After yesterday's visit: the customer supplies modules to builders of laboratory automation, who set them beside plate readers and washers of many kinds. Those machines stand idle at night because people feed them by hand. They want a microplate stacker with a transfer arm, with one magazine for fresh plates and one for finished ones. Volume is 300 a year.

- **Plates:** 127.76 x 85.48 mm, 14.35 mm high with a loose lid on, up to 0.3 kg. The flange is 2.4 mm high, and the lid's rim hangs 6 mm above the plate's underside. The instrument gets the plate without its lid, and the lid goes back on before stacking.
- **Magazines:** at least 25 lidded plates or 5 kg each. A full one is carried off by hand without losing plates, and fits back one way round only.
- **Instrument trays:** to the left, to the right or straight ahead, with seats 60 to 180 mm above the bench.
- **Pace:** from magazine to tray within 15 s.
- **Space:** 620 x 240 mm of bench, not counting the gripper's swing, under a cabinet at 750 mm. At most 13 kg without plates, so that one person can place it.
- **Supply and control:** 24 V, 60 W, USB and RS-232.
- **Power failure:** neither a stack nor a held plate may drop.
- **Open magazine bay:** nothing under the magazines may move while one is off.
- **Surroundings:** an indoor bench, wiped with alcohol, with spills now and then. The electronics must sit clear of them.
- **Barcode reader:** the builders add their own beside the plates' path. It needs two level M4 threads, 24 mm apart.

The works cost should stay under $2,400. We mill, fold sheet and assemble by hand. This year's tooling money covers two open-and-shut moulds, without slides, and a few cheap dies.

---

## What each motion has to carry

- **Stack:** 5 kg is 49 N. Pushing a returned plate up past the catches under a full stack may need 75 N (estimate, to be tested).
- **Arm:** arm 0.6 kg, gripper 0.9 kg (estimates) and plate 0.3 kg make 1.8 kg, or 18 N.
- **Wrist:** 1.2 kg turns at 82 mm. With its own inertia that is about 0.010 kg m². Reaching 180°/s in 0.2 s takes 0.010 × 15.7 = 0.16 N m.
- **Grip:** 0.3 kg is 2.9 N, held without power.

## Choices that lost

| Question | Chosen | Alternative | Why it loses |
|---|---|---|---|
| Where plates leave the stack | Bottom, by a lift | Gripper takes the top plate | 25 × 13.85 = 346 mm down and back at 40 mm/s costs 17 s, and the fingers need slots along the whole magazine |
| Way to the arm | Sliding carrier, 313 mm | Longer arm | From wrist to input magazine is 395 mm: 1.2 × 0.395² × 15.7 = 2.9 N m, fourteen times the 0.21 N m of the small wrist drive |
| Lift drive | Screw, 2 mm lead | Belt on a 20-tooth pulley | 49 N × 6.37 mm = 0.31 N m exceeds the 0.26 N m motor, and the stack falls without power |
| Finger drive | Springs close, motor opens | Motor closes | The plate drops when power fails |
| Opening the catches | One motor, two camshafts | An actuator for each magazine | A second actuator and driver, against the cost aim |

## Parting a plate from its own lid

A plate stands directly on the lid below, so there is no gap between neighbours. The usable gap is between a plate's flange and its own lid's rim: 6 − 2.4 = 3.6 mm. Two pivoting dogs per magazine close there, with tips 0.3 mm thick and 124.7 mm apart. A 127.16 mm lid rests 1.23 mm on each.

The lift raises the stack 2 mm off the dogs at 61.5 mm of its 68 mm travel. Cams open the dogs, the lift lowers, and they close under the next lid. The first plate goes down bare. Each later plate arrives standing on the previous plate's lid.

That is why the carrier has two nests, 100 mm apart. The finished plate waits in the front one. The gripper takes the new plate off the old lid, then sets that lid on the finished plate.

Both camshafts turn together. Their cams are half a turn apart, so one direction opens the input dogs and the other the output dogs. Opening two dogs against springs of about 3.5 N takes 2 × 3.5 × 7/11 × 3.45 mm = 0.015 N m plus friction; the motor is rated at 0.049 N m.

## Lifts that hold a stack without power

Drivers cap the lift motors at 1.13 A: 0.26 × 1.13/2 = 0.147 N m. On a 2 mm lead at about 0.32 efficiency that gives 0.147 × 2π/0.002 × 0.32 ≈ 147 N at most, and we rate it at 100 N. The thread's lead angle is 5.2°, well under its friction angle. Each fork runs on a 12 mm ball rail. Its four tines bear on skirt or rim, outside the wells.

## Arm, wrist and fingers

| Axis | Drive | Gives | Needs |
|---|---|---|---|
| Carrier | NEMA 17, 20-tooth belt | 28 N rated | 0.8 kg × 3 m/s² = 2.4 N plus friction |
| Arm | NEMA 17, 2 mm lead | 70 N rated | 18 N plus friction |
| Wrist | NEMA 11, 16:72 belt | 0.21 N m rated | 0.16 N m |
| Fingers | NEMA 11, pinion and two racks | 10.9 N rated | about 10.4 N fully open (estimate) |

The arm travels 150 mm, which puts a plate's underside anywhere from 53.5 to 203.5 mm. The wrist turns 270°, reaching both sides, the front and the carrier. With the gripper forward, the 24 x 35 mm tongue carries about 3.5 N m on two 3 mm walls: 3,500/1,225 mm³ ≈ 3 MPa.

Springs press each jaw with about 3.3 N (estimate). The pads sit 47 mm below the rods and the bushes are 20 mm long, so at a friction of 0.1 tilting takes a quarter of that. With rubber at 0.7, 2 × 2.5 × 0.7 = 3.5 N holds 2.9 N. While powered, the motor can add to the springs.

## Two moulds, and mostly metal for the rest

The moulds go to the two rounded skins, on tower and arm. Both draw straight off with 0.6° of draft. The other covers are folded. The magazine walls use 4 × 0.44 m × 300 = 528 m of profile a year, so they get their own extrusion.

| Pieces | Material | Process and what it asks |
|---|---|---|
| Base, side frames, tower plate, bulkhead | 6061-T6 | Laser-cut, then milled or drilled; flat outlines |
| Sill, bridge, locks, jaws, arm beam, magazine feet | 6061-T6 | Milled; rounded inside corners |
| Carrier | 6061-T6, 12 mm | Laser-cut; nests milled in one clamping |
| Magazine walls, gripper box | 6063-T6 | Own extrusions; constant section |
| Lift forks | 6063-T6 | Sawn from stock channel |
| Housing, rear panel, rear cover | 5052-H32, 1.5 mm | Laser-cut, folded, powder coated |
| Tower and arm covers | PC-ABS | Moulded, painted |
| Dogs, camshafts, wrist shaft, rods | Stainless 303 | Milled or turned |
| Cams, racks, pinion | Brass | Milled, sawn or hobbed |
| Guards, cable combs | Acetal | Milled |
| Shutter guide, slip ring stay | PA12 | Powder printed; no tool |

Bought: seven open-loop steppers with home switches, ball rails, belts, pulleys, bearings, bushes, sensors and a slip ring. Leaving out encoders and brakes serves the cost aim.

## Leads, spills and an open magazine bay

The main board stands upright at the rear, its lower edge 220 mm above the bench. Three leads follow the arm in a loop inside the tower. The gripper's lead passes an eight-way slip ring in the hollow wrist shaft, so turning does not twist it. Two sliding shutters close the tower slot above the arm, but for 17 mm when it is at its lowest.

A reed switch detects a magnet in each magazine. Both switches lie in series in the enable line of the lift, carrier and cam drives.

## Building it and getting back in

1. Lifts go on the base, then the far frame with the carrier's rail.
2. Sill, tower plate, camshafts, bridge and bulkhead follow.
3. Carrier drive and cam motor are fitted, then the near frame closes the chassis.
4. The arm and gripper are built on the bench and bolted to their rail block.
5. Board, harness, housing and covers follow, and the magazines last.

The carrier belt is tightened at its idler through the tower's window, with the covers on.

## Check against the brief

| Target | Verdict |
|---|---|
| Plates up to 0.3 kg | Missed: 3.5 N of grip against 2.9 N is too little margin |
| 25 lidded plates | Met: 442 mm of column / 13.85 = 31 |
| 5 kg a magazine | Lift rated 100 N; the push past the dogs is to be tested |
| Lid off and on again | Sequence fits; to be tested with real lids |
| Full magazine carried off | Missed: spring and load both shut the dogs, but a lid may rest on too little |
| One way round | Met: one leg stands 4 mm further out |
| Trays on three sides, 60 to 180 mm | Met: 53.5 to 203.5 mm; the tray's centre must lie 82 mm from the wrist |
| 15 s | Lift 3.1, dogs 0.4, carrier 1.0, arm about 5, wrist 1.0, fingers 0.6: 11.1 s plus ramps; to be tested |
| 620 x 240 mm | Met: 558 x 210 mm, and 610 mm long with the carrier out |
| 750 mm | Met: 639 mm, about 675 with a handle upright |
| 13 kg | About 11.3 kg; to be weighed |
| 24 V, 60 W | Supply sized for 2.5 A; to be tested with both lifts running |
| USB, RS-232 | Met: a USB-B and a DE-9 socket at the rear, both wired to the main board |
| Nothing drops | Lifts and arm hold by their threads; a stack on the dogs needs no power, but their hold on short lids is to be tested; missed for a held plate, whose grip has too little margin |
| Magazine off | Met for lifts, carrier and cams |
| Electronics clear of spills | Met for the main board, at 220 mm; missed at the lift motors, which a spill can reach down their screws and from the base |
| Alcohol wipes | To be tested on the painted covers |
| Barcode threads | Met: two M4, 24 mm apart; leads run behind the frame there, so screws may enter 6 mm at most |
| $2,400 | Not costed; open-loop motors, one cam motor, folded covers and only two moulds serve it, but parts and hours must be priced before release |

Trade-offs, with what must still change:

- A lid pushed to one end of its throat keeps only 0.66 mm on one dog, and a short lid less. Each magazine needs a hand-pushed slide that bears the stack before the lock opens; its way past the dogs has to be worked out, and the dogs' hold in running, without it, tested with the shortest lids.
- With a 4 mm lead the arm would be faster, but the lead angle of 10.3° is close to the friction angle, and the arm would also rely on the motor's detent. So its screw has the lifts' 2 mm lead. Its driver caps the current at 0.68 A: 0.26 × 0.68/2 × 2π/0.002 × 0.32 ≈ 89 N at most. The price is time: 200 mm at 40 mm/s takes 5 s.
- The finger motor has little reserve at full opening. For a twofold grip the springs must press with 3.3 × 2 × 2.9/3.5 = 5.5 N a jaw, and opening them takes 10.4 + 2 × 2.2 = 14.8 N. That needs a wider motor, as a longer one would strike the arm; the sensors and board beside it must make room.
- The power switch is at the rear, away from the arm. So the 24 V supply comes with a latching stop button in its lead, ahead of the inlet, which cuts all seven drives; its contact carries 3 A at 24 V DC, against 2.5 A. The builder screws its box to the bench's edge, within reach of the arm but outside its swing. Once the button is released, the controller waits for a new command. The arm stays live with a magazine off, as the brief allows: it works in front of the magazines, never under them.
- The lift motors and their home switches stand under the plates, where a spill would reach open ones. The switches are a sealed type. With the fork down, 4.5 mm remain between a motor's stand and the nut, enough for a hood of 1 mm sheet that reaches 5 mm past the motor at both ends. It has two halves, which slide in under the nut, and silicone closes the 0.2 mm joint between them. What runs down the screw still passes the hood's hole to the motor's bearing: a seal for the remaining 3.5 mm has to be worked out. What drips off the hood lands on the base, where the motor's end stands only 0.5 mm clear and its plug 1.5 mm: a drain there has to be worked out too.
- A raised fork stands in the carrier's way, so the controller moves the carrier only while both lifts' home switches report them down.

The model that follows doesn't have the magazines' slides, the wider finger motor, the lift screws' seals or the base's drains yet, and all four hold up its release.

design.py (build123d, millimetres) builds the pieces and their assembly, and ends with product, the parts list, where each made piece names the folder of its shop programs. Its other words: bodies: what moves as one, the first standing still; joins: how the copies of a body hold; joints: a tree, each at 0 in the pose drawn; stops: copies that meet at the end of a range; couples: gears, screws, belts and cables; followers: pushed along until they touch; springs: their two ends; cables: drawn only; order: each copy with the way it comes from, and how far; show: about six seconds of the product at work; yearly: how many are made in a year; spec: the ratings, loads, sizes and flows of such a product; drives: what moves each axis; tools: tool points with their payload. Part 1 of 4:

FILE: design.py
"""Microplate stacker with two magazines, a sliding carrier and a lifting arm with a turning gripper.

x runs from the housing's front face to the rear, y is 0 in the middle (near side negative), z is 0 on the bench.
"""
import math
from functools import cache

from build123d import *


# ---------------------------------------------------------------- sizes
PLATE_L, PLATE_W, PLATE_H, PLATE_R = 127.76, 85.48, 14.35, 3.18  # ANSI/SLAS 1 and 2
PLATE_PITCH, PLATE_RECESS, WELL_PITCH, FLANGE_H = 13.85, 1.5, 9, 2.4  # the short flange of ANSI/SLAS 3
BODY_INSET, LID_INSET, LID_WALL, LID_Z = 1.7, 0.3, 1.2, 6  # the dogs close between a plate's flange and its lid's rim
STACKS = (11, 14)  # plates in the output and the input magazine

# Housing and covers
FEET_H, SHEET, HALF_W = 6, 1.5, 86
HOUSING_L, HOUSING_TOP, OVERHANG_Z, REAR_X = 323, 130, 76, 350
COVER_X, COVER_TOP, STEP_Z = 281, 370, 202
TOWER_X, TOWER_HALF, TOWER_TOP, TOWER_WALL = 26, 90, 404, 2.5
BOW_X, WINDOW_TOP, WINDOW_HALF, ARM_SLOT_W, ARM_SLOT_TOP = -38, 173, 74, 27, 329
SHUTTER_W, SHUTTER_H, SHUTTER_T, EAR_W, EAR_H, SHUTTER_PLAY = 36, 72, 1, 2.5, 6, 0.5  # two leaves shut the slot over the arm
SHUTTER_X, SHUTTER_LOW, SHUTTER_GROOVE = (-33.8, -31.2), (259, 194), 1.6  # the front and the rear leaf, and how low each hangs by its ear
GUARD_X, GUARD_L, GUARD_H, GUARD_T = 257, 82, 24, 21
SEAM, BOSS_D = 0.2, 7.6
DRAFT = 0.6  # the moulded covers' walls lean by this angle
SLOPE = math.tan(math.radians(DRAFT))

# Chassis
STOCK, INNER, BASE_T, DECK = 6, 78, 8, 179.5
OUTER, BASE_Z = INNER + STOCK, FEET_H + SHEET
FLOOR = BASE_Z + BASE_T
DOWEL_X, DOWEL_Z = (45, 275), FLOOR - 3.5
MAST_X, CHEEK_TOP, BULKHEAD_X, LEDGE_Z, SILL_Z = 18, 262, 276, 161, 120
BRIDGE_T, TIE_X, TIE_Z, TIE_T, TIE_H = 20, 340.5, 123.5, 8, 32
PANEL_X, BOARD_T, STANDOFF_H, SPACER_L = BULKHEAD_X + STOCK, 1.6, 8, 40
BOARD_W, BOARD_H, BOARD_Z = 156, 144, 292
BOARD_X = PANEL_X + STANDOFF_H
BACK_X = BOARD_X + BOARD_T + SPACER_L + SHEET

# Magazines, from the middle of the foot's underside
OUT_X, MAGAZINE_PITCH = 88, 127
IN_X, MID_X = OUT_X + MAGAZINE_PITCH, OUT_X + MAGAZINE_PITCH / 2
FOOT_L, FOOT_H, SEAT_Z, SHAFT_W, SHAFT_L = 117, 32, 20, 87, 129.6
THROAT_W, THROAT_L, THROAT_R, MOUTH, THROAT_EDGE = 86.4, 128.3, 3.2, 2.5, 1  # the throat centres plate and lid between the dogs
FACET_L, FACET_DEEP, LEG_X, KEY_LEG_X, LEG_SINK, LEG_L, LEG_GRIP = 5, 1.5, 51, 55, 5.2, 24, 9.5
WALL_W, WALL_Y, WALL_T, WALL_H, LIP, LIP_T = 101.6, 69.2, 1.8, 439.5, 14, 3.3
VIEW_W, VIEW_L, VIEW_Z, VIEW_PITCH = 11, 57, 116, 114.3
WALL_SCREW_PITCH, WALL_SCREW_Z = 39, 24.5
HANDLE_Z, HANDLE_H, HANDLE_T, HANDLE_REACH, HANDLE_SWING = 424.5, 19, 3, 70, (157, 209)
BRACE_T, BRACE_H = 12.7, 22.2  # bar 1/2 x 7/8 inch
BRACE_Z = HANDLE_Z - HANDLE_H / 2 - BRACE_H / 2
STUD_X, STUD_Z = 12, 6.5
DOG_Y, DOG_Z, DOG_W, DOG_RISE, DOG_SWING = 68.5, 4, 30, 13.5, 13.5
DOG_REACH, DOG_TIP, DOG_RAMP, DOG_FACE, DOG_BACK = 6.15, 0.3, 40, 3.3, 5
DOG_SPRING_Z, DOG_SPRING_L, DOG_SPRING_SEAT = 7, 7.5, 3.5
SHROUD_L, SHROUD_H, SHROUD_Y, SHROUD_WALL, SHROUD_T, SHROUD_SEAT, SHROUD_GAP = 48, 11, 81.2, 2.8, 3.6, 2, 10
REED_X, REED_Z, REED_PITCH = 38, 158, 14  # a reed switch in the near frame finds a magnet in each foot
MAGNET_D, MAGNET_H, MAGNET_ASIDE, MAGNET_Y = 8, 5, 7, -76.5  # NdFeB N42; it stands over one end of the reed, so that its field runs along the blades
MAGNET_SINK = MAGNET_H + 0.2
STACK_Z = DECK + DOG_Z + DOG_RISE

# Locks, from their shoulder screws
LOCK_X, LOCK_Z, LOCK_T, LOCK_TRAVEL, KNOB_X = (126, 232), 164.5, (3.4, 8.4), 10, -35
GLIDE_T, WAVE_H = 1, 0.6  # a nylon washer and a wave washer lie under each head
LOCK_GUIDE = ((-30, -4.5), (-55, -4.5))
FAR_LOCK_Z, FAR_LOCK_H, HOOK_SLOT = 161.5, 13, 5.6  # one slide holds the far side of both magazines down

# Dog cams
CAM_Y, CAM_Z, CAM_BASE_R, CAM_NOSE_R, CAM_THROW, CAM_W, CAM_PIN = 75, 172.5, 3.5, 2.5, 3.45, 8, 2
TAIL_Y = CAM_Y - CAM_BASE_R - 0.1  # the back of a shut dog's tail
CAMSHAFT_X, CAMSHAFT_L, CAMSHAFT_D, CAM_MOTOR_X, CAM_SPAN = 14.5, 294.5, 4.92, 312, 78
CLIP_GROOVE = MAST_X - CAMSHAFT_X - 0.85
CAM_MOTOR_Z, HAT_T, HAT_FOOT, HAT_SLIDE = CAM_Z - math.sqrt(CAM_SPAN**2 - CAM_Y**2), 2, 31.5, 2.5  # sliding the motor down tightens both belts
FLAT = 0.5  # depth of every shaft's flat
CAM_FLAT = (PANEL_X + 1.5 - CAMSHAFT_X, 26)  # start and length

# Lifts, from the screw's axis on the base
LIFT_TRAVEL, LIFT_LEAD, POST_T, POST_W, POST_H = 68, 2, 10, 32, 118.5
STAND_H, STAND_T, STAND_L, STAND_Y, STAND_LEG = 34.5, 3, 40, 25.5, 6
HOOD_T, HOOD_REACH, HOOD_W, HOOD_SKIRT = 1, 26.5, 60, 14  # it lies on the stand, under the heads of the motor's screws
SADDLE_T, SADDLE_W, NUT_HOLE = 5, 28, 10.8  # a nut finds its screw before it is tightened
FORK_W, FORK_L, FORK_H, FORK_T, TINE_L, TINE_H, FORK_ROOM = 80, 87, 71.5, 4, 6, 20, 1.5  # four tines bear on a plate's skirt or a lid's rim, outside the wells
POST_FACE = (MAGAZINE_PITCH - POST_T) / 2
SADDLE_X, SADDLE_TOP = POST_FACE - 13, POST_H - LIFT_TRAVEL
LIFT_RAIL_L, LIFT_RAIL_HOLES = 115, [5 + 25 * k for k in range(5)]

# Carrier, from the seat of the rear nest
NEST_Z, NEST_L, NEST_W, NEST_R, NEST_LEAD, NEST_PITCH, CARRIER_T, FENCE_H = 148, 128.5, 86.2, 2.1, 1.5, 100, 12, 3.5
PRONG_IN, PRONG_OUT, PRONG_TIP, BRACKET_T = 57, 68, -162, 5.5
RAIL_X, RAIL_Z, RAIL_L, BLOCK_OFFSET = -5.5, 149.5, 353, 112.5
RAIL_HOLES = [13.5 + 20 * k for k in range(17)]
BELT_Z, BELT_T, BELT_W, IDLER_X, BELT_SPAN, CLAMP_X, CLAMP_L, CLAMP_T = 131.25, 0.6, 6, -14.5, 340, -15.5, 10, 4
IDLER_SLIDE, NUT_FLATS, NUT_H, IDLER_WASHER = (-2.5, 1.5), 7, 3.2, 0.8  # the idler slides forward to tension the belt
TOOTH_PITCH, TOOTH_W, TOOTH_H, BELT_SQUEEZE = 2, 1.3, 0.75, 0.1  # GT2; BELT_T is the belt's back

# Arm, from the wrist axis at the arm's underside
WRIST_X, ARM_Z, ARM_DOWN, ARM_UP, ARM_LEAD = -180, 242, 100, 50, 2
NOSE_R, NOSE_H, ARM_HALF, ARM_H, ARM_L, ARM_WALL = 28, 65.5, 25.5, 62, 139, 2
BEVEL_L, BEVEL_H, BEVEL_IN = 92, 13.5, 8
BEAM_LOW, BEAM_HIGH, BEAM_FLOOR, TONGUE_HALF = 25, 35, 2.5, 12
CARRIAGE_X, ARM_BLOCK_Z, LUG_Z, LUG_T = MAST_X - 13, 298, 284, 10
SCREW_X, SCREW_Y, SHELF_Z, FLAG_Y, POCKET = -4.5, 38, 360, -27, 3.5
LOOP_X, LOOP_Y, LOOP_PITCH, COMB_Z, COMB_T = -17, -47, 5, 250, 6.5
RISERS, RISER_Y = {"arm motor": 0, "arm home": 5}, LOOP_Y - 7  # x and y of the leads that go on up the tower
ARM_RAIL_L, ARM_RAIL_HOLES = 200, [12.5 + 25 * k for k in range(8)]
WRIST_SPAN, WRIST_BELT_Z, WRIST_RANGE, STOP_R, BEARING_Z = 97.5, 44, (-90, 180), 18.5, (1.5, 20)
WRIST_TEETH, WRIST_HUB, WRIST_FLAT, SLIP_RING_Z, SLIP_RING_L = 72, 8, (26, 14), 25, 17.6
SHAFT_GROOVE, SHAFT_TOP = WRIST_BELT_Z + 4.6, WRIST_BELT_Z + 7.5
STAY_X, STAY_Z, STAY_W, STAY_FOOT, STEM_FLATS = 41, 57.5, 6.8, 3, 2.5  # the gripper's lead rises at this x and crosses the pulley at this z
INNER_SPACER, OUTER_SPACER = [(outer, bore, BEARING_Z[1] - BEARING_Z[0] - 5) for outer, bore in ((14.6, 12.1), (20.9, 18.6))]

# Gripper, from its middle at the height of the rods
GRIP_OFFSET, GRIP_Z, BOX_W, BOX_L, BOX_TOP, BOX_BOTTOM, BOX_WALL = 82, 202, 83.6, 98, 36, -23, 5.5
ROD_X, FINGER_Y, FINGER_T, HOLDER_W, HOLDER_T, HOLDER_STEP, PLATE_Z = 31, 45.15, 1.2, 45, 7.5, 2.5, -48.5
TOE_X, TOE_W, TOE_DROP = 35, 12, 1.2
PAD_T, PAD_H, PAD_Z = 2.5, 5, 0.4  # only the pads touch: they pinch a plate's flange clear of the lid under it, or a lid's wall clear of its plate
JAW_Y, JAW_L, JAW_WEB, JAW_BOTTOM = FINGER_Y - HOLDER_T, 20, 8, -7
FINGER_TRAVEL, FINGER_CLOSE = BOX_L / 2 - BOX_WALL - JAW_Y, 1.2  # outward and inward from a plate's flange
MODULE, PINION_TEETH, PINION_W, RACK_W, RACK_T, RACK_GAPS = 0.5, 18, 6, 8, 5, range(-6, 6)
PINION_R, PINION_BORE, RACK_BACKLASH = MODULE * PINION_TEETH / 2, 5.04, 0.1  # a D-bore, on the flat of the motor's 5 mm shaft
SPRING_X, SPRING_Y, SPRING_Z, YOKE_H = 23.5, JAW_Y - JAW_WEB / 2, -11, 6
HUB_BOARD_W, HUB_BOARD_L, ROD_D, PORT_D, PORT_Z = 24, 54, 5.9, 8.5, 25.5

# Sockets of the main board: y, z, the x at which the lead turns down, pins. Of the gripper board: y, pins.
SOCKETS = {
    "arm home": (-72, 240, 317, 3), "arm motor": (-72, 258, 320, 4), "wrist home": (-72, 276, 323, 3), "wrist motor": (-72, 294, 326, 4), "gripper": (-72, 320, 329, 8),
    "input magazine": (-63, 247, 317, 2), "output magazine": (-63, 267, 320, 2),
    "cam home": (-54, 240, 301, 3), "carrier home": (-54, 254, 317, 3), "carrier plate": (-54, 268, 320, 3), "input home": (-54, 282, 323, 3), "output home": (-54, 296, 326, 3),
    "output motor": (-34, 290, 317, 4), "input motor": (-34, 310, 320, 4), "cam motor": (-34, 330, 323, 4), "carrier motor": (20, 350, IDLER_X + BELT_SPAN, 4),
    "power": (-21, 230, 317, 2), "serial": (20, 232, 317, 3), "USB": (30, 232, 317, 4),
}
HUB_SOCKETS = {"gripper": (22, 8), "finger home": (5, 3), "gripper plate": (-5, 3), "finger motor": (-23, 4)}
MOTOR_LEAD, SENSOR_LEAD, HAND_LEAD, LEAD_BEND = 2.5, 1.8, 3, 3.3
LOOP_LEADS, LEAD_GRIP = (MOTOR_LEAD, MOTOR_LEAD, HAND_LEAD), 0.2  # wrist home, wrist motor and gripper
HARNESS_X, HARNESS_L, HARNESS_T, HARNESS_Z, RUN_Z, POWER_PIN = 307, 26, 6, (196, 106), 91.5, 2  # two combs hold the leads behind the cam belts
CLAMPED_LEADS, LEAD_PITCH, LEAD_CLAMP_T = (SENSOR_LEAD, SENSOR_LEAD, MOTOR_LEAD, *LOOP_LEADS), 3, 5  # side by side under a clamp
RISE_X, CROSS_Z, FLOOR_Y = 44, 150.5, -48  # where a clamp's second lead rises, passes over the sill, and lies on the base

# Holes and standard screws: diameter: pitch, clearance hole; standard and diameter: head diameter, head height, key
THREAD = {2.5: (0.45, 2.9), 3: (0.5, 3.4), 4: (0.7, 4.5)}
HEAD = {("ISO4762", 2.5): (4.5, 2.5, 2), ("ISO4762", 3): (5.5, 3, 2.5), ("ISO4762", 4): (7, 4, 3), ("ISO7380", 2.5): (4.7, 1.4, 1.5), ("ISO7380", 3): (5.7, 1.65, 2),
        ("ISO7380", 4): (7.6, 2.2, 2.5), ("ISO10642", 3): (6.72, 1.86, 2), ("ISO10642", 4): (8.96, 2.48, 2.5), ("ISO7045", 3): (5.6, 2.4, 2)}
PRESS, SLIP, DOWEL_GRIP = -0.02, 0.04, 5
CAP_WALL, CAP_L, CAP_END = 1.5, 10, 2  # rubber caps on the stop pins

# ---------------------------------------------------------------- places
UP, DOWN, NEAR, FAR, FRONT, REAR = (0, 0, 1), (0, 0, -1), (0, -1, 0), (0, 1, 0), (-1, 0, 0), (1, 0, 0)
BOTH, CUT, TURNED = (-1, 1), Mode.SUBTRACT, Rot(0, 0, 180)
RISING, HANGING = (Align.CENTER, Align.CENTER, Align.MIN), (Align.CENTER, Align.CENTER, Align.MAX)


def at(point, way=UP, x=None):
    """A place at a point, with its z along way."""
    return Location(Plane(point, x_dir=x or (FAR if abs(way[0]) else REAR), z_dir=way))


def spots(way, points):
    return [at(p, way) for p in points]


def deeper(places, depth):
    return [p * Pos(0, 0, -depth) for p in places]


def opposite(places):
    return [p * Rot(180, 0, 0) for p in places]


def on(homes, places):
    """The places, carried by one home or by each of several."""
    return [h * p for h in (homes if isinstance(homes, list) else [homes]) for p in places]


def within(home, places):
    """The places as the piece that stands at home sees them."""
    return on(home.inverse(), places)


def square(pitch, across=None):
    return [Pos(i * pitch / 2, j * (across or pitch) / 2) for i in BOTH for j in BOTH]


def edge_screws(side, points):
    return spots((0, side, 0), [(x, side * OUTER, z) for x, z in points])


def pulley_r(teeth):
    """Tip radius of a GT2 pulley."""
    return teeth / math.pi - 0.254


BASE, SILL, MAST, BULKHEAD = Pos(0, 0, BASE_Z), Pos(0, 0, SILL_Z), Pos(MAST_X, 0, 0), Pos(BULKHEAD_X, 0, 0)
BRIDGE, TIE, PANEL, POST = Pos(MID_X, 0, DECK), Pos(TIE_X, 0, TIE_Z), Pos(PANEL_X, 0, BOARD_Z), Pos(MID_X, 0, FLOOR)
FRAMES = {side: Pos(0, side * INNER, 0) for side in BOTH}
REAR_PANEL, REAR_COVER, TOWER = Pos(HOUSING_L, 0, 0), Pos(REAR_X, 0, 0), Pos(0, 0, HOUSING_TOP)
GUARDS = [at((GUARD_X, side * OUTER, HOUSING_TOP + GUARD_H / 2), (0, side, 0)) for side in BOTH]
LOCKS = [at((x, -OUTER, LOCK_Z), NEAR) for x in LOCK_X]
BOARD = at((BOARD_X, 0, BOARD_Z), REAR)
LIFTS = [Pos(OUT_X, 0, FLOOR), Pos(IN_X, 0, FLOOR) * TURNED]
MAGAZINES = [Pos(OUT_X, 0, DECK), Pos(IN_X, 0, DECK)]
SIDES = [TURNED, Pos()]  # near and far
WALL, DOG, BRACE = Pos(0, WALL_Y, SEAT_Z), Pos(0, DOG_Y, DOG_Z), Pos(-WALL_W / 2, 0, BRACE_Z)
SHUTTERS = [Pos(x, 0, ARM_Z + BEAM_HIGH) * turn for x, turn in zip(SHUTTER_X, SIDES)]  # the front leaf's ear is on the near side
FAR_LOCK_SCREWS = [at((x - STUD_X, OUTER, FAR_LOCK_Z), FAR, FRONT) for x in (OUT_X, IN_X)]
FAR_LOCK, FAR_KNOB = FAR_LOCK_SCREWS[0], Pos(-MAGAZINE_PITCH / 2, 0, LOCK_T[0])
REEDS, MAGNET = spots(FAR, [(x + REED_X, -INNER, REED_Z) for x in (OUT_X, IN_X)]), at((REED_X + MAGNET_ASIDE, MAGNET_Y, 0), DOWN)
CARRIER, ARM, GRIPPER = Pos(IN_X, 0, NEST_Z), Pos(WRIST_X, 0, ARM_Z), Pos(WRIST_X, -GRIP_OFFSET, GRIP_Z)
PICK_X = WRIST_X + GRIP_OFFSET
CARRIER_TRAVEL = IN_X - PICK_X

MGN12 = dict(rail=(12, 8, 4.5), block=(34.7, 27, 13, 3), holes=(15, 20), deep=3.5)
MGN9 = dict(rail=(9, 6.5, 3.5), block=(39.9, 20, 10, 2), holes=(16, 15), deep=3)
NEMA17, NEMA11, SENSOR_EARS = square(31), square(23), [Pos(x, 0, 3.5) for x in (-9.5, 9.5)]
SIDE_SENSOR_EARS = [Pos(12.5, y, 3.5) for y in (-9.5, 9.5)]
NUT_HOLES = [Rot(0, 0, 45 + 90 * k) * Pos(8, 0, 0) for k in range(4)]

LIFT_MOTOR, LIFT_NUT = Pos(0, 0, STAND_H) * TURNED, Pos(0, 0, SADDLE_TOP - SADDLE_T)
LIFT_RAIL = at((POST_FACE, 0, POST_H - LIFT_RAIL_L), FRONT, UP)
LIFT_BLOCK = at((POST_FACE, 0, SADDLE_TOP - MGN12["block"][0] / 2), FRONT, UP)
LIFT_SENSOR, LIFT_BUFFER = Pos(SADDLE_X - 1, -10.5, 0) * TURNED, Pos(SADDLE_X - 1, 9, 0)
SADDLE = Pos(0, 0, SADDLE_TOP)

BELT_Y = PRONG_OUT - BRACKET_T - BELT_T - pulley_r(20) - 0.03
CARRIER_RAIL, CARRIER_BLOCK = at((RAIL_X, INNER, RAIL_Z), NEAR), at((IN_X + BLOCK_OFFSET, INNER, RAIL_Z), NEAR)
BRACKET = at((IN_X + BLOCK_OFFSET, PRONG_OUT, RAIL_Z), NEAR)
CLAMP = BRACKET * Pos(CLAMP_X, 0, BRACKET_T)
CARRIER_MOTOR = Pos(IDLER_X + BELT_SPAN, BELT_Y, 113.5)
IDLER, IDLER_SEAT = Pos(IDLER_X, BELT_Y, BELT_Z), Pos(IDLER_X, BELT_Y, SILL_Z + STOCK)
CARRIER_SENSOR = at((BULKHEAD_X, 0, 142), FRONT)
CARRIER_STOP, CARRIER_BUFFER = Pos(PICK_X + BLOCK_OFFSET + CLAMP_X - CLAMP_L / 2 - 2 - CAP_WALL, 67, SILL_Z + STOCK), at((BULKHEAD_X, -62.5, 145.5), FRONT)
# Each clamp stands on its second lead, with its x toward the thicker ones
CABLE_CLAMPS = [at((MID_X, -INNER, RUN_Z), FAR, DOWN), at((19.5, -INNER, CROSS_Z), FAR, DOWN),
                *[at((x, -INNER, 124.5), FAR, FRONT) for x in (RISE_X, OUT_X + REED_X, IN_X + REED_X)], at((243, FLOOR_Y, FLOOR), UP, NEAR)]
HARNESS_COMBS = [Pos(HARNESS_X, 0, z) for z in HARNESS_Z]
LEAD_PORT = at((IN_X + 32, -OUTER, 137.5), NEAR)
PLATE_SENSOR = at((IN_X + 17, 3 - INNER, NEST_Z + 2), NEAR)

CAMSHAFTS = [at((CAMSHAFT_X, side * CAM_Y, CAM_Z), REAR, (0, side, 0)) for side in BOTH]  # flats outward
CAMS = [at((x, side * CAM_Y, CAM_Z), REAR, (0, 0, side * up)) for side in BOTH for x, up in ((OUT_X, -1), (IN_X, 1))]
CAM_MOTOR, CAM_BRACKET = at((CAM_MOTOR_X, 0, CAM_MOTOR_Z), FRONT), at((PANEL_X, 0, CAM_MOTOR_Z), REAR, UP)
CAM_BELT_X = (PANEL_X + 17.8, PANEL_X + 9.8)
CAM_BELTS = [at((x, 0, CAM_MOTOR_Z), REAR, (0, side * CAM_Y, CAM_Z - CAM_MOTOR_Z)) for side, x in zip(BOTH, CAM_BELT_X)]
CAM_PULLEYS = [at((x, side * CAM_Y, CAM_Z), (side, 0, 0), (0, side, 0)) for side, x in zip(BOTH, CAM_BELT_X)]
TWIN_PULLEY = at((CAM_BELT_X[0], 0, CAM_MOTOR_Z), FRONT)
CAM_VANE, CAM_SENSOR = at((PANEL_X + 0.3, -CAM_Y, CAM_Z), REAR), at((PANEL_X, 7.5 - CAM_Y, CAM_Z), REAR)

ARM_RAIL, ARM_BLOCK = at((MAST_X, 0, WINDOW_TOP), FRONT, UP), at((MAST_X, 0, ARM_BLOCK_Z), FRONT, UP)
CARRIAGE, SHELF, COMB = Pos(CARRIAGE_X, 0, ARM_BLOCK_Z), Pos(SCREW_X, SCREW_Y, SHELF_Z), Pos(LOOP_X, LOOP_Y, COMB_Z)
ARM_MOTOR, ARM_NUT = at((SCREW_X, SCREW_Y, SHELF_Z + STOCK), DOWN, NEAR), at((SCREW_X, SCREW_Y, LUG_Z + LUG_T), DOWN)
LOWER_STOP, UPPER_STOP = at((MAST_X, SCREW_Y + 13.5, LUG_Z - ARM_DOWN - 3 - CAP_WALL), FRONT), at((SCREW_X, 22, SHELF_Z), DOWN)
ARM_SENSOR, ARM_FLAG = at((MAST_X, FLAG_Y, ARM_BLOCK_Z + ARM_UP), FRONT), at((CARRIAGE_X + 6, FLAG_Y, ARM_BLOCK_Z), REAR)
ARM_COMB = Pos(LOOP_X - WRIST_X, 0, BEAM_HIGH)
WRIST_MOTOR, WRIST_SENSOR = at((WRIST_SPAN, 0, BEAM_HIGH), UP, FRONT), Pos(18.5, 0, BEAM_LOW)
WRIST_PULLEYS = [at((0, 0, WRIST_BELT_Z), UP, FAR), at((WRIST_SPAN, 0, WRIST_BELT_Z), DOWN)]
WRIST_VANE, STOP_PIN = at((0, 0, BEAM_LOW), UP, NEAR), Pos(0, -STOP_R, 2.5)
RING_SCREW, STAY_SCREW = at((-8.95, 0, BEAM_LOW + 3.75), FRONT), Pos(STAY_X + 4, 0, BEAM_LOW + STAY_FOOT)

GRIP_MOTOR, HUB_BOARD = at((0, 0, 0), DOWN, NEAR), Pos(28, 0, YOKE_H + 4)
GRIP_SENSOR, GRIP_FLAG, GRIP_EYE = Pos(-27, 10, YOKE_H), at((-27, JAW_Y - 30, YOKE_H + 10), NEAR), Pos(-18.2, -10, -YOKE_H)
RACK, PINION = Pos(PINION_R, 0, JAW_BOTTOM), Pos(0, 0, JAW_BOTTOM - RACK_T - 0.5)
JAW, HOLDER, FINGER = Pos(0, JAW_Y, 0), at((0, JAW_Y, 0), FAR, FRONT), Pos(0, FINGER_Y, 0)
PADS = spots(NEAR, [(k * (TOE_X - TOE_W / 2), FINGER_Y, PLATE_Z + PAD_Z) for k in BOTH])
RODS = spots(FAR, [(x * ROD_X, BOX_WALL - BOX_L / 2, 0) for x in BOTH])

SWITCH, INLET = at((HOUSING_L, -22, 26), REAR, UP), at((HOUSING_L, 8, 28), REAR)
USB, SERIAL = at((HOUSING_L - SHEET, 45, 32), REAR), at((HOUSING_L - SHEET, 10, 58), REAR)

# ---------------------------------------------------------------- screws, pins and where they bear
BASE_SCREWS = {s: edge_screws(s, [(x, FLOOR - 3) for x in (14, 85, MID_X, 230, 308)]) for s in BOTH}
BASE_DOWELS = {s: edge_screws(s, [(x, DOWEL_Z) for x in DOWEL_X]) for s in BOTH}
SILL_SCREWS = {s: edge_screws(s, [(x, SILL_Z + STOCK / 2) for x in (7.5, 16.5)]) for s in BOTH}
MAST_SCREWS = {s: edge_screws(s, [(MAST_X + STOCK / 2, z) for z in (190, 250)]) for s in BOTH}
BRIDGE_SCREWS = {s: edge_screws(s, [(MID_X + k * 4, 165) for k in BOTH]) for s in BOTH}
BULKHEAD_SCREWS = {s: edge_screws(s, [(BULKHEAD_X + STOCK / 2, z) for z in (109, 120)]) for s in BOTH}
TIE_SCREWS = {s: edge_screws(s, [(TIE_X + 3.3, TIE_Z + z) for z in (3.7, 11.3)]) for s in BOTH}
MOUNT_SCREWS = edge_screws(1, [(IDLER_X + BELT_SPAN + x, 113.5 + STOCK / 2) for x in (-26, 0)])
FRAME_SCREWS = {s: [*BASE_SCREWS[s], *SILL_SCREWS[s], *MAST_SCREWS[s], *BRIDGE_SCREWS[s], *BULKHEAD_SCREWS[s], *TIE_SCREWS[s]] for s in BOTH}
GUARD_HOLES = [at((k * 35, 0, -STOCK), DOWN) for k in BOTH]
FEET = spots(DOWN, [(x, y, FEET_H) for x in (25, 298) for y in (-66, 66)])
POST_SCREWS = spots(DOWN, [(MID_X, y, BASE_Z) for y in (-5.5, 5.5)])
POST_DOWELS = spots(UP, [(MID_X, y, FLOOR) for y in (-12.5, 12.5)])
CAP_SCREWS = spots(UP, [(0, y, POST_H + 3) for y in (-10, 10)])
STAND_SCREWS = spots(DOWN, [(x, side * STAND_Y, -BASE_T) for x in (-14, 14) for side in BOTH])
STAND_DOWELS = spots(UP, [(0, side * STAND_Y, 0) for side in BOTH])
LIFT_RAIL_SCREWS = [LIFT_RAIL * Pos(x, 0, 3.5) for x in LIFT_RAIL_HOLES[::2]]
SADDLE_SCREWS = deeper(on(LIFT_BLOCK, square(*MGN12["holes"])), -13 - SADDLE_T)
FORK_SCREWS = on(Pos(0, 0, SADDLE_TOP + FORK_T), NUT_HOLES)
RAIL_SCREWS = [CARRIER_RAIL * Pos(RAIL_HOLES[k], 0, 3) for k in (0, 1, 4, 8, 11, 14, 16)]
BLOCK_SCREWS = deeper(on(BRACKET, square(*MGN9["holes"])), -BRACKET_T)
TAIL_SCREWS = [BRACKET * Pos(x, -4, BRACKET_T + 10) for x in (-44.5, -30.5)]
TAIL_DOWELS = [BRACKET * Pos(x, -4, BRACKET_T) for x in (-50.5, -24.5)]  # they set the carrier's level
CLAMP_SCREWS = [CLAMP * Pos(0, y, CLAMP_T) for y in (-11.5, -3.5)]
CAM_BRACKET_SCREWS = [CAM_BRACKET * Pos(k * HAT_FOOT, 0, HAT_T) for k in BOTH]
PANEL_SCREWS = spots(REAR, [(PANEL_X + SHEET, y, 210) for y in (-74, -30, 30, 74)])
BOARD_HOLES = [*square(BOARD_W - 10, BOARD_H - 10), Pos(0, 258 - BOARD_Z)]
ARM_RAIL_SCREWS = [ARM_RAIL * Pos(ARM_RAIL_HOLES[k], 0, 3.5) for k in (0, 2, 3, 6, 7)]
CARRIAGE_SCREWS = deeper(on(ARM_BLOCK, square(20, 20)), -13 - STOCK + 1)
SHELF_SCREWS = spots(REAR, [(MAST_X + STOCK, SCREW_Y + y, SHELF_Z + STOCK / 2) for y in (-8, 8)])
SHELF_DOWELS = spots(REAR, [(MAST_X, SCREW_Y + y, SHELF_Z + STOCK / 2) for y in (0, 21.5)])
COMB_SCREWS = spots(REAR, [(MAST_X + STOCK, LOOP_Y + y, COMB_Z) for y in (-5, 5)])
TONGUE_SCREWS = spots(REAR, [(CARRIAGE_X, y, ARM_Z + z) for y in (-7, 7) for z in (5, 19)])
TONGUE_DOWELS = spots(REAR, [(CARRIAGE_X - STOCK, y, ARM_Z + z) for y, z in ((0, 3.5), (-7.5, 29.5))])
TOWER_SCREWS = spots(REAR, [(MAST_X + STOCK, y, z) for y in (-73, 73) for z in (222, 302, 387)])
TOWER_BACK_SCREWS = spots(REAR, [(MAST_X + STOCK, -73, z) for z in (231, 241, 293, 313, 371)])
PLATE_SCREWS = spots(UP, [(WRIST_SPAN + x, y, BEAM_HIGH + 2) for x, y in ((-21.5, 0), (29.5, -16))])
ARM_COMB_SCREW = ARM_COMB * Pos(10.5, 0, STOCK)
KEEPER_SCREWS = spots(UP, [(0, y, BEAM_LOW + 0.5) for y in (-13.2, 13.2)])
ARM_COVER_SCREWS = spots(DOWN, [(x, 0, BEAM_LOW - 4) for x in (53, 65)])
FLANGE_SCREWS = [at((p.position.X, p.position.Y, -9.5), DOWN) for p in square(13.4)]
FLANGE_DOWEL = at((9.5, 0, -5.5), DOWN)
NECK_SCREWS = spots(FAR, [(x, BOX_L / 2 + 6, 25) for x in (-14, 14)])
CABLE_PORT = at((0, BOX_L / 2, PORT_Z), FAR)
ROD_SCREWS = spots(FAR, [(x * ROD_X, BOX_L / 2, 0) for x in BOTH])
HOLDER_SCREWS = spots(FAR, [(x, FINGER_Y - HOLDER_STEP, 10) for x in (-11, 11)])
FINGER_SCREWS = spots(FAR, [(x, FINGER_Y + FINGER_T, -10) for x in (-10.5, 10.5)])
LEVEL_SCREWS = spots(FAR, [(x, FINGER_Y + FINGER_T, z) for x, z in ((-16.5, 0), (16.5, 0), (0, -15))])
HOLDER_DOWEL = at((0, JAW_Y, 0.5), FAR)
RACK_SCREW = at((PINION_R + 3.6, 27.75, JAW_BOTTOM - RACK_T), DOWN)
RACK_DOWELS = spots(DOWN, [(PINION_R + 3.6, y, JAW_BOTTOM) for y in (21, 34.5)])
RACK_BACKERS = spots(DOWN, [(k * (PINION_R - MODULE + RACK_W + 1.55), 0, -YOKE_H) for k in BOTH])  # they take the teeth's thrust
SPRING_POSTS = spots(DOWN, [(x * SPRING_X, SPRING_Y, JAW_BOTTOM) for x in BOTH])
YOKE_SCREWS = spots(UP, [(ROD_X, 0, YOKE_H), (-ROD_X, -3, YOKE_H)])
HUB_BOARD_HOLES = [Pos(-7, y) for y in (-13, 13)]
GRIP_COVER_SCREWS = [at((x * (BOX_W / 2 + 1), y, 25), (x, 0, 0)) for x in BOTH for y in (-40, 40)]
WALL_SCREWS = spots(FAR, [(k * WALL_SCREW_PITCH, OUTER - 4.8, WALL_SCREW_Z) for k in (-1, 0, 1)])
BRACE_SCREWS = spots(FRONT, [(-WALL_W / 2 - BRACE_T, y, BRACE_Z + z) for y in (-61, 61) for z in (-7.5, 7.5)])
PIVOT, STUD = at((0, WALL_Y, HANDLE_Z), FAR), at((-STUD_X, OUTER, STUD_Z), FAR)
SHROUD_SCREWS = spots(DOWN, [(x, CAM_Y, -SHROUD_SEAT) for x in (-19.5, 19.5)])
# One leg stands further out, so that a magazine seats one way round only
LEGS = spots(DOWN, [(x, side * (OUTER - 3), 0) for x, side in ((-LEG_X, -1), (-LEG_X, 1), (LEG_X, -1), (KEY_LEG_X, 1))])
SPRING_GUIDE = at((0, OUTER, DOG_Z + DOG_SPRING_Z), FAR)
KNOB = Pos(KNOB_X, DECK + STUD_Z - LOCK_Z, LOCK_T[0])  # a finger slides the output lock by it
LOCK_DOWELS = [lock * Pos(x, y, 2) for lock, (x, y) in zip(LOCKS, LOCK_GUIDE)]
REED_SCREWS = [Pos(k * REED_PITCH / 2, 0, 3) for k in BOTH]
CABLE_CLAMP_SCREWS = [Pos(1.5 * LEAD_PITCH + x, 0, LEAD_CLAMP_T) for x in (-13, 13)]
HARNESS_SCREWS = spots(REAR, [(HARNESS_T, y, 0) for y in (-44, 8)])
HARNESS_SPACERS = deeper(on(HARNESS_COMBS, HARNESS_SCREWS), HARNESS_X + HARNESS_T - PANEL_X)
PANEL_FOOT_SCREWS = spots(REAR, [(HOUSING_L, y, FLOOR - 3.5) for y in (-55, 55)])
OVERHANG_SCREWS = spots(DOWN, [(337, s * (OUTER - 3), OVERHANG_Z) for s in BOTH])
STEP_SCREWS = spots(REAR, [(REAR_X, y, 145) for y in (-63, 63)])
TOP_SCREW, BACK_SCREW = Pos(TIE_X + 2.5, 56, STEP_Z), at((BACK_X, 0, 258), REAR)
PORT_SCREWS = deeper([*on(USB, [Pos(x, 0) for x in (-14, 14)]), *on(SERIAL, [Pos(x, 0) for x in (-12.5, 12.5)])], -SHEET)


# ---------------------------------------------------------------- features
def outline(points, mode=Mode.ADD):
    """A polygon in the open sketch; a third number rounds that corner."""
    face = Face(Wire.make_polygon([p[:2] for p in points]))
    for x, y, radius in (p for p in points if len(p) > 2):
        face = face.fillet_2d(radius, [face.vertices().sort_by_distance((x, y, 0))[0]])
    add(face if face.normal_at().Z > 0 else -face, mode=mode)


def mirrored(half):
    """The whole outline from its right half."""
    return [*half, *[(-p[0], *p[1:]) for p in reversed(half)]]


def patch(x0, x1, y0, y1, radius=0, mode=Mode.ADD):
    outline([(x, y, radius) if radius else (x, y) for x, y in ((x0, y0), (x1, y0), (x1, y1), (x0, y1))], mode)


def slot(start, end, width, mode=CUT):
    SlotCenterPoint((Vector(start) + Vector(end)) / 2, end, width, mode=mode)


def strip(skin, thickness):
    """The section of sheet that is folded square, with one thickness as inner radius; the metal lies left of the skin."""
    skin = [Vector(p) for p in skin]
    left = [Vector(0, 0, 1).cross((b - a).normalized()) * thickness for a, b in zip(skin, skin[1:])]
    one, other = [tuple(skin[0])[:2]], [tuple(skin[0] + left[0])[:2]]
    for p, a, b in zip(skin[1:], left, left[1:]):
        outside = a.cross(b).Z > 0
        one.append((p.X, p.Y, thickness * (2 if outside else 1)))
        other.append(((p + a + b).X, (p + a + b).Y, thickness * (1 if outside else 2)))
    outline([*one, tuple(skin[-1])[:2], tuple(skin[-1] + left[-1])[:2], *reversed(other)])


def block(x0, x1, y0, y1, z0, z1, mode=Mode.ADD):
    with Locations(((x0 + x1) / 2, (y0 + y1) / 2, (z0 + z1) / 2)):
        Box(abs(x1 - x0), abs(y1 - y0), abs(z1 - z0), mode=mode)


def rod(d, z0, z1, mode=Mode.ADD):
    with Locations((0, 0, z0)):
        Cylinder(d / 2, z1 - z0, align=RISING, mode=mode)


def drilled(places, d, depth, point=False, lead=0):
    """Holes from the places inward, with the drill's point and a lead-in if asked for."""
    with Locations(*places):
        Cylinder(d / 2, depth, align=HANGING, mode=CUT)
        if lead:
            Cone(d / 2, d / 2 + lead, lead, align=HANGING, mode=CUT)
    if point:
        with Locations(*deeper(places, depth)):
            Cone(0, d / 2, d / 2 / math.tan(math.radians(59)), align=HANGING, mode=CUT)


def tapped(places, d, depth, blind=False):
    drilled(places, d, depth)
    if blind:
        drilled(places, {2.5: 2.05, 3: 2.5, 4: 3.3}[d], depth + 3 * THREAD[d][0], point=True)


def clear(places, d, depth):
    drilled(places, THREAD[d][1], depth)


def countersunk(places, d, depth):
    drilled(places, THREAD[d][1], depth, lead=(HEAD["ISO10642", d][0] + 0.04 - THREAD[d][1]) / 2)


def dowelled(places, fit, through=0):
    """Reamed holes for 3 mm dowels, blind unless the thickness is given."""
    drilled(places, 3 + fit, through or DOWEL_GRIP + 1, point=not through, lead=0.3)


def funnel(width, length, radius, size):
    """The room of a 45 degree lead-in round an opening; it lies under z = 0."""
    with BuildPart() as room:
        with BuildSketch(Plane.XY.offset(-size)):
            RectangleRounded(width, length, radius)
        with BuildSketch():
            RectangleRounded(width + 2 * size, length + 2 * size, radius + size)
        loft(ruled=True)
    return room.part


def edge_tapped(home, screws):
    """The threads for the frames' screws in both ends of a cross member."""
    tapped(deeper(within(home, screws[-1] + screws[1]), STOCK), 3, 7.5, blind=True)


def turned(profile):
    """Revolves (radius, z) about z in the open part."""
    with BuildSketch(Plane.XZ) as section:
        outline(profile)
    revolve(section.sketch, Axis.Z)


# ---------------------------------------------------------------- chassis
def make_base_plate():
    with BuildPart() as part:
        with BuildSketch():
            patch(4, HOUSING_L - SHEET, -INNER, INNER, 2)
            patch(16, 56, -54, 54, 8, CUT)
            patch(248, 306, -54, 54, 8, CUT)
            for side in BOTH:
                patch(66, 238, side * 35, side * 66, 8, CUT)
            with Locations((OUT_X, 0), (IN_X, 0)):
                RectangleRounded(34, 34, 8, mode=CUT)
        extrude(amount=BASE_T)
        edge_tapped(BASE, BASE_SCREWS)
        drilled(deeper(within(BASE, BASE_DOWELS[-1] + BASE_DOWELS[1]), STOCK), 3 + PRESS, 8, point=True, lead=0.3)
        tapped(deeper(within(BASE, FEET), SHEET), 4, BASE_T)
        countersunk(within(BASE, POST_SCREWS), 4, BASE_T)
        countersunk(within(BASE, on(LIFTS, STAND_SCREWS)), 3, BASE_T)
        dowelled(within(BASE, POST_DOWELS + on(LIFTS, STAND_DOWELS)), PRESS, BASE_T)
        tapped(within(BASE, on(LIFTS, [*deeper(on(LIFT_SENSOR, SENSOR_EARS), 3.5), LIFT_BUFFER])), 3, BASE_T)
        tapped(deeper(within(BASE, PANEL_FOOT_SCREWS), SHEET), 3, 6, blind=True)
        tapped(deeper(within(BASE, on(CABLE_CLAMPS[-1], CABLE_CLAMP_SCREWS)), LEAD_CLAMP_T), 3, BASE_T)
    return part.part


def side_frame(side):
    """Only its band between housing and magazines shows."""
    home, end = FRAMES[side], REAR_X - SHEET - 0.7
    with BuildPart() as part:
        with BuildSketch(Plane.XZ):
            outline([(2, BASE_Z + 0.7, 3), (320, BASE_Z + 0.7, 2), (320, OVERHANG_Z + SHEET, 2), (end, OVERHANG_Z + SHEET, 3), (end, LEDGE_Z, 1),
                     (BULKHEAD_X - SEAM, LEDGE_Z), (BULKHEAD_X - SEAM, DECK, 1), (TOWER_X, DECK), (TOWER_X, CHEEK_TOP, 1), (8, CHEEK_TOP, 3),
                     (-4, 190, 3), (-4, HOUSING_TOP + 0.5, 1), (2, HOUSING_TOP + 0.5)])
            patch(24, MID_X - 9, 22, 120, 8, CUT)
            outline([(MID_X + 9, 22, 8), (300, 22, 8), (300, 98, 8), (266, 98, 8), (266, 120, 8), (MID_X + 9, 120, 8)], CUT)
            slot((DOWEL_X[1] - 0.6, DOWEL_Z), (DOWEL_X[1] + 0.6, DOWEL_Z), 3 + SLIP)  # the rear dowel only levels the frame
        extrude(amount=-side * STOCK)
        with BuildSketch(Plane.XZ):
            for x in (OUT_X, IN_X):
                patch(x - SHROUD_L / 2 - 3, x + SHROUD_L / 2 + 3, DECK - SHROUD_H - 0.7, DECK + 10, 3.2)
                patch(x - CAM_W, x + CAM_W, CAM_Z - 6.5, DECK + 10, 3.2)
            patch(MAST_X - 5, TOWER_X + 4, CAM_Z - 10, CAM_Z + 11, 3.2)
        extrude(amount=-side * 4, mode=CUT)
        countersunk(within(home, FRAME_SCREWS[side] + MOUNT_SCREWS * (side > 0)), 3, STOCK)
        drilled(within(home, BASE_DOWELS[side][:1]), 3 + SLIP, STOCK)
        countersunk(within(home, on(GUARDS[side > 0], GUARD_HOLES)), 3, STOCK)
        legs = [at(p.position) for p in on(MAGAZINES, LEGS) if p.position.Y * side > 0]
        seat = 3.3 if side < 0 else 3.6
        drilled(within(home, legs), seat, LEG_L - LEG_GRIP + 0.5, point=True, lead=(LEG_SINK - seat) / 2)
        tapped(deeper(within(home, [OVERHANG_SCREWS[side > 0]]), SHEET), 3, 6, blind=True)
        if side > 0:
            tapped(deeper(within(home, RAIL_SCREWS), 3), 3, STOCK)
            tapped(within(home, FAR_LOCK_SCREWS), 4, STOCK)
        else:
            tapped(within(home, [*LOCKS, PLATE_SENSOR * Pos(0, 0, STOCK + 3)]), 4, STOCK)
            drilled(deeper(within(home, LOCK_DOWELS), 2), 3 + PRESS, STOCK)
            tapped(within(home, edge_screws(side, [(35, NEST_Z), (59, NEST_Z)])), 4, STOCK)  # for the barcode scanner
            drilled(within(home, [LEAD_PORT]), 8, STOCK)
            tapped(within(home, deeper(on(REEDS, REED_SCREWS), 3) + deeper(on(CABLE_CLAMPS[:-1], CABLE_CLAMP_SCREWS), LEAD_CLAMP_T)), 3, STOCK)
    return part.part


def make_near_frame():
    return side_frame(-1)


def make_far_frame():
    return side_frame(1)


def make_sill():  # the idler's nut slides in a channel that keeps it from turning
    front, rear = (IDLER_X + x for x in IDLER_SLIDE)
    with BuildPart() as part:
        with BuildSketch():
            outline([(0, -INNER), (22, -INNER), (22, INNER), (-9, INNER, 3), (front - 6.5, BELT_Y + 6.5, 5), (front - 6.5, BELT_Y - 8, 6), (0, BELT_Y - 8, 5)])
            slot((front, BELT_Y), (rear, BELT_Y), 4.3)
        extrude(amount=STOCK)
        with BuildSketch():
            slot((front - 0.6, BELT_Y), (rear + 0.6, BELT_Y), NUT_FLATS + 0.2, Mode.ADD)
        extrude(amount=NUT_H, mode=CUT)
        edge_tapped(SILL, SILL_SCREWS)
        drilled(within(SILL, [CARRIER_STOP]), 4 + PRESS, STOCK, lead=0.3)
    return part.part


def make_tower_plate():
    wide, top = TOWER_HALF - TOWER_WALL - 0.5, TOWER_TOP - TOWER_WALL - 0.5
    with BuildPart() as part:
        with BuildSketch(Plane.YZ):
            outline(mirrored([(66, WINDOW_TOP, 3.5), (66, CAM_Z - 6.8, 1), (INNER + 3.7, CAM_Z - 6.8, 1), (INNER + 3.7, CAM_Z + 6.8, 1), (INNER, CAM_Z + 6.8),
                              (INNER, CHEEK_TOP + 0.3), (wide, CHEEK_TOP + 0.3, 1), (wide, top, 2)]))
        extrude(amount=STOCK)
        with BuildSketch(Plane.YZ):  # lightening pockets
            patch(14, 64, 188, 352, 7)
            patch(-64, -14, 184, 336, 7)
            patch(-64, 64, 378, 394, 7)
        extrude(amount=POCKET, mode=CUT)
        edge_tapped(MAST, MAST_SCREWS)
        drilled(spots(FRONT, [(0, s * CAM_Y, CAM_Z) for s in BOTH]), 7 + PRESS, STOCK, lead=0.3)
        drilled(within(MAST, [LOWER_STOP]), 6 + PRESS, STOCK, lead=0.3)
        tapped(within(MAST, deeper(ARM_RAIL_SCREWS + on(ARM_SENSOR, SENSOR_EARS), 3.5)), 3, STOCK)
        clear(within(MAST, SHELF_SCREWS + TOWER_SCREWS + COMB_SCREWS), 3, STOCK)
        dowelled(opposite(within(MAST, SHELF_DOWELS)), SLIP, STOCK)
        tapped(within(MAST, TOWER_BACK_SCREWS), 2.5, STOCK)
    return part.part


def make_deck_bridge():
    with BuildPart() as part:
        with BuildSketch(Plane.YZ):
            outline(mirrored([(65.5, WINDOW_TOP - DECK, 3.5), (65.5, LEDGE_Z - DECK, 1), (INNER, LEDGE_Z - DECK), (INNER, 0)]))
            for side in BOTH:
                slot((side * (CAM_Y + 0.2), CAM_Z - DECK), (side * OUTER, CAM_Z - DECK), 7)
        extrude(amount=BRIDGE_T / 2, both=True)
        edge_tapped(BRIDGE, BRIDGE_SCREWS)
    return part.part


def make_rear_bulkhead():
    with BuildPart() as part:
        with BuildSketch(Plane.YZ):
            outline([(-INNER, 102, 1), (INNER, 102, 1), (INNER, 125, 1), (45, 125, 5), (45, LEDGE_Z + SEAM, 5), (OUTER, LEDGE_Z + SEAM, 1), (OUTER, 216, 2),
                     (-OUTER, 216, 2), (-OUTER, LEDGE_Z + SEAM, 1), (-INNER, LEDGE_Z + SEAM)])
            patch(-54, -18, 113, 152, 6, CUT)
            patch(18, 38, 113, 152, 6, CUT)
        extrude(amount=STOCK)
        edge_tapped(BULKHEAD, BULKHEAD_SCREWS)
        drilled(spots(REAR, [(STOCK, s * CAM_Y, CAM_Z) for s in BOTH]), 7 + PRESS, STOCK, lead=0.3)
        threads = [*deeper(on(CARRIER_SENSOR, SENSOR_EARS) + on(CAM_SENSOR, SIDE_SENSOR_EARS), 3.5), CARRIER_BUFFER,
                   *deeper(CAM_BRACKET_SCREWS, HAT_T), *deeper(PANEL_SCREWS, SHEET), *HARNESS_SPACERS]
        tapped(within(BULKHEAD, threads), 3, STOCK)
    return part.part


def make_tie_bar():  # it dips under the cam motor and the carrier's rail
    with BuildPart() as part:
        with BuildSketch(Plane.YZ):
            outline(mirrored([(INNER, 0), (INNER, 15), (66.5, 15, 3.2), (66.5, TIE_H, 1), (50, TIE_H, 1), (50, 9.5, 6)]))
        extrude(amount=TIE_T)
        edge_tapped(TIE, TIE_SCREWS)
        tapped(deeper(within(TIE, STEP_SCREWS), SHEET), 3, TIE_T)
        tapped(deeper(within(TIE, [TOP_SCREW]), STEP_Z - TIE_Z - TIE_H), 3, 7.5, blind=True)
    return part.part

def make_board_panel():
    with BuildPart() as part:
        with BuildSketch(Plane.YZ):
            patch(-OUTER, OUTER, 205 - BOARD_Z, COVER_TOP - SHEET - 0.5 - BOARD_Z, 2)
        extrude(amount=SHEET)
        clear(within(PANEL, PANEL_SCREWS), 3, SHEET)
        drilled(on(at((SHEET, 0, 0), REAR), BOARD_HOLES), 4.2, SHEET)
    return part.part


def make_main_board():
    with BuildPart() as part:
        with BuildSketch():
            RectangleRounded(BOARD_W, BOARD_H, 3)
            with Locations(*BOARD_HOLES):
                Circle(1.6, mode=CUT)
        extrude(amount=BOARD_T)
    return part.part


def make_harness_comb():  # each row of leads is pressed into a slot narrower than its leads
    rows = {"arm home": SENSOR_LEAD, "arm motor": MOTOR_LEAD, "gripper": HAND_LEAD, "input magazine": SENSOR_LEAD, "carrier home": SENSOR_LEAD, "output motor": MOTOR_LEAD,
            "serial": MOTOR_LEAD, "USB": MOTOR_LEAD}
    with BuildPart() as part:
        with BuildSketch():
            patch(0, HARNESS_L, 1 - INNER, 33.5, 1)
            for y0, y1 in ((-50, -38), (-15, 16)):
                patch(HARNESS_T, 2 * HARNESS_L, y0, y1, 3.2, CUT)
            for socket, d, pin in [*[(*row, 0) for row in rows.items()], *[("power", SENSOR_LEAD, k * POWER_PIN) for k in BOTH]]:
                y, _, lane, _ = SOCKETS[socket]
                slot((lane - HARNESS_X - LEAD_GRIP, y + pin), (2 * HARNESS_L, y + pin), d - LEAD_GRIP)
        extrude(amount=HARNESS_T / 2, both=True)
        clear(HARNESS_SCREWS, 3, HARNESS_T)
    return part.part


def make_cable_clamp():  # its stepped recess squeezes each lead against the frame
    first, last = (screw.position.X for screw in CABLE_CLAMP_SCREWS)
    with BuildPart() as part:
        with BuildSketch():
            patch(first - 3.5, last + 3.5, -3.5, 3.5, 1)
        extrude(amount=LEAD_CLAMP_T)
        for k, d in enumerate(CLAMPED_LEADS):
            block((k - 1.5) * LEAD_PITCH, 4.7 * LEAD_PITCH, -4, 4, 0, d - LEAD_GRIP, CUT)
        clear(CABLE_CLAMP_SCREWS, 3, LEAD_CLAMP_T)
    return part.part


# ---------------------------------------------------------------- housing and covers
def make_housing():
    bend, relief = 2 * SHEET, 1
    with BuildPart() as part:
        with BuildSketch(Plane.YZ.offset(bend + relief)):
            strip([(-HALF_W, FEET_H + bend + 1), (-HALF_W, FEET_H), (HALF_W, FEET_H), (HALF_W, FEET_H + bend + 1)], SHEET)
        extrude(amount=HOUSING_L - bend - relief)
        with BuildSketch(Plane.XZ.offset(HALF_W), Plane.XZ.offset(SHEET - HALF_W)):
            outline([(0, FEET_H + bend), (HOUSING_L, FEET_H + bend), (HOUSING_L, OVERHANG_Z), (REAR_X, OVERHANG_Z, 1), (REAR_X, HOUSING_TOP), (0, HOUSING_TOP)])
        extrude(amount=-SHEET)
        with BuildSketch(Plane.XZ):
            strip([(0, FEET_H + bend + 1), (0, FEET_H), (bend + relief, FEET_H)], SHEET)
        extrude(amount=HALF_W - bend - relief, both=True)
        with BuildSketch(Plane.YZ):
            edge = HALF_W - SHEET - SEAM
            outline(mirrored([(edge, FEET_H + bend), (edge, HOUSING_TOP), (INNER + 0.5, HOUSING_TOP), (INNER + 0.5, SILL_Z - 0.4)]))
        extrude(amount=SHEET)
        clear(FEET, 4, SHEET)
    return part.part


def make_rear_panel():
    step = REAR_X - HOUSING_L
    with BuildPart() as part:
        with BuildSketch(Plane.XZ):
            strip([(0, BASE_Z + 1), (0, OVERHANG_Z), (step, OVERHANG_Z), (step, HOUSING_TOP)], SHEET)
        extrude(amount=HALF_W - SHEET - SEAM, both=True)
        clear(within(REAR_PANEL, PANEL_FOOT_SCREWS + OVERHANG_SCREWS + PORT_SCREWS), 3, SHEET)
        drilled(within(REAR_PANEL, [INLET]), 8.2, SHEET)
        with BuildSketch(Plane.YZ):  # openings for the switch, the USB-B socket and the DE-9 plug
            for place, (w, h) in ((SWITCH, (12.9, 19.2)), (USB, (13, 12)), (SERIAL, (18.5, 10))):
                with Locations((place.position.Y, place.position.Z)):
                    Rectangle(w, h)
        extrude(amount=-SHEET, mode=CUT)
    return part.part
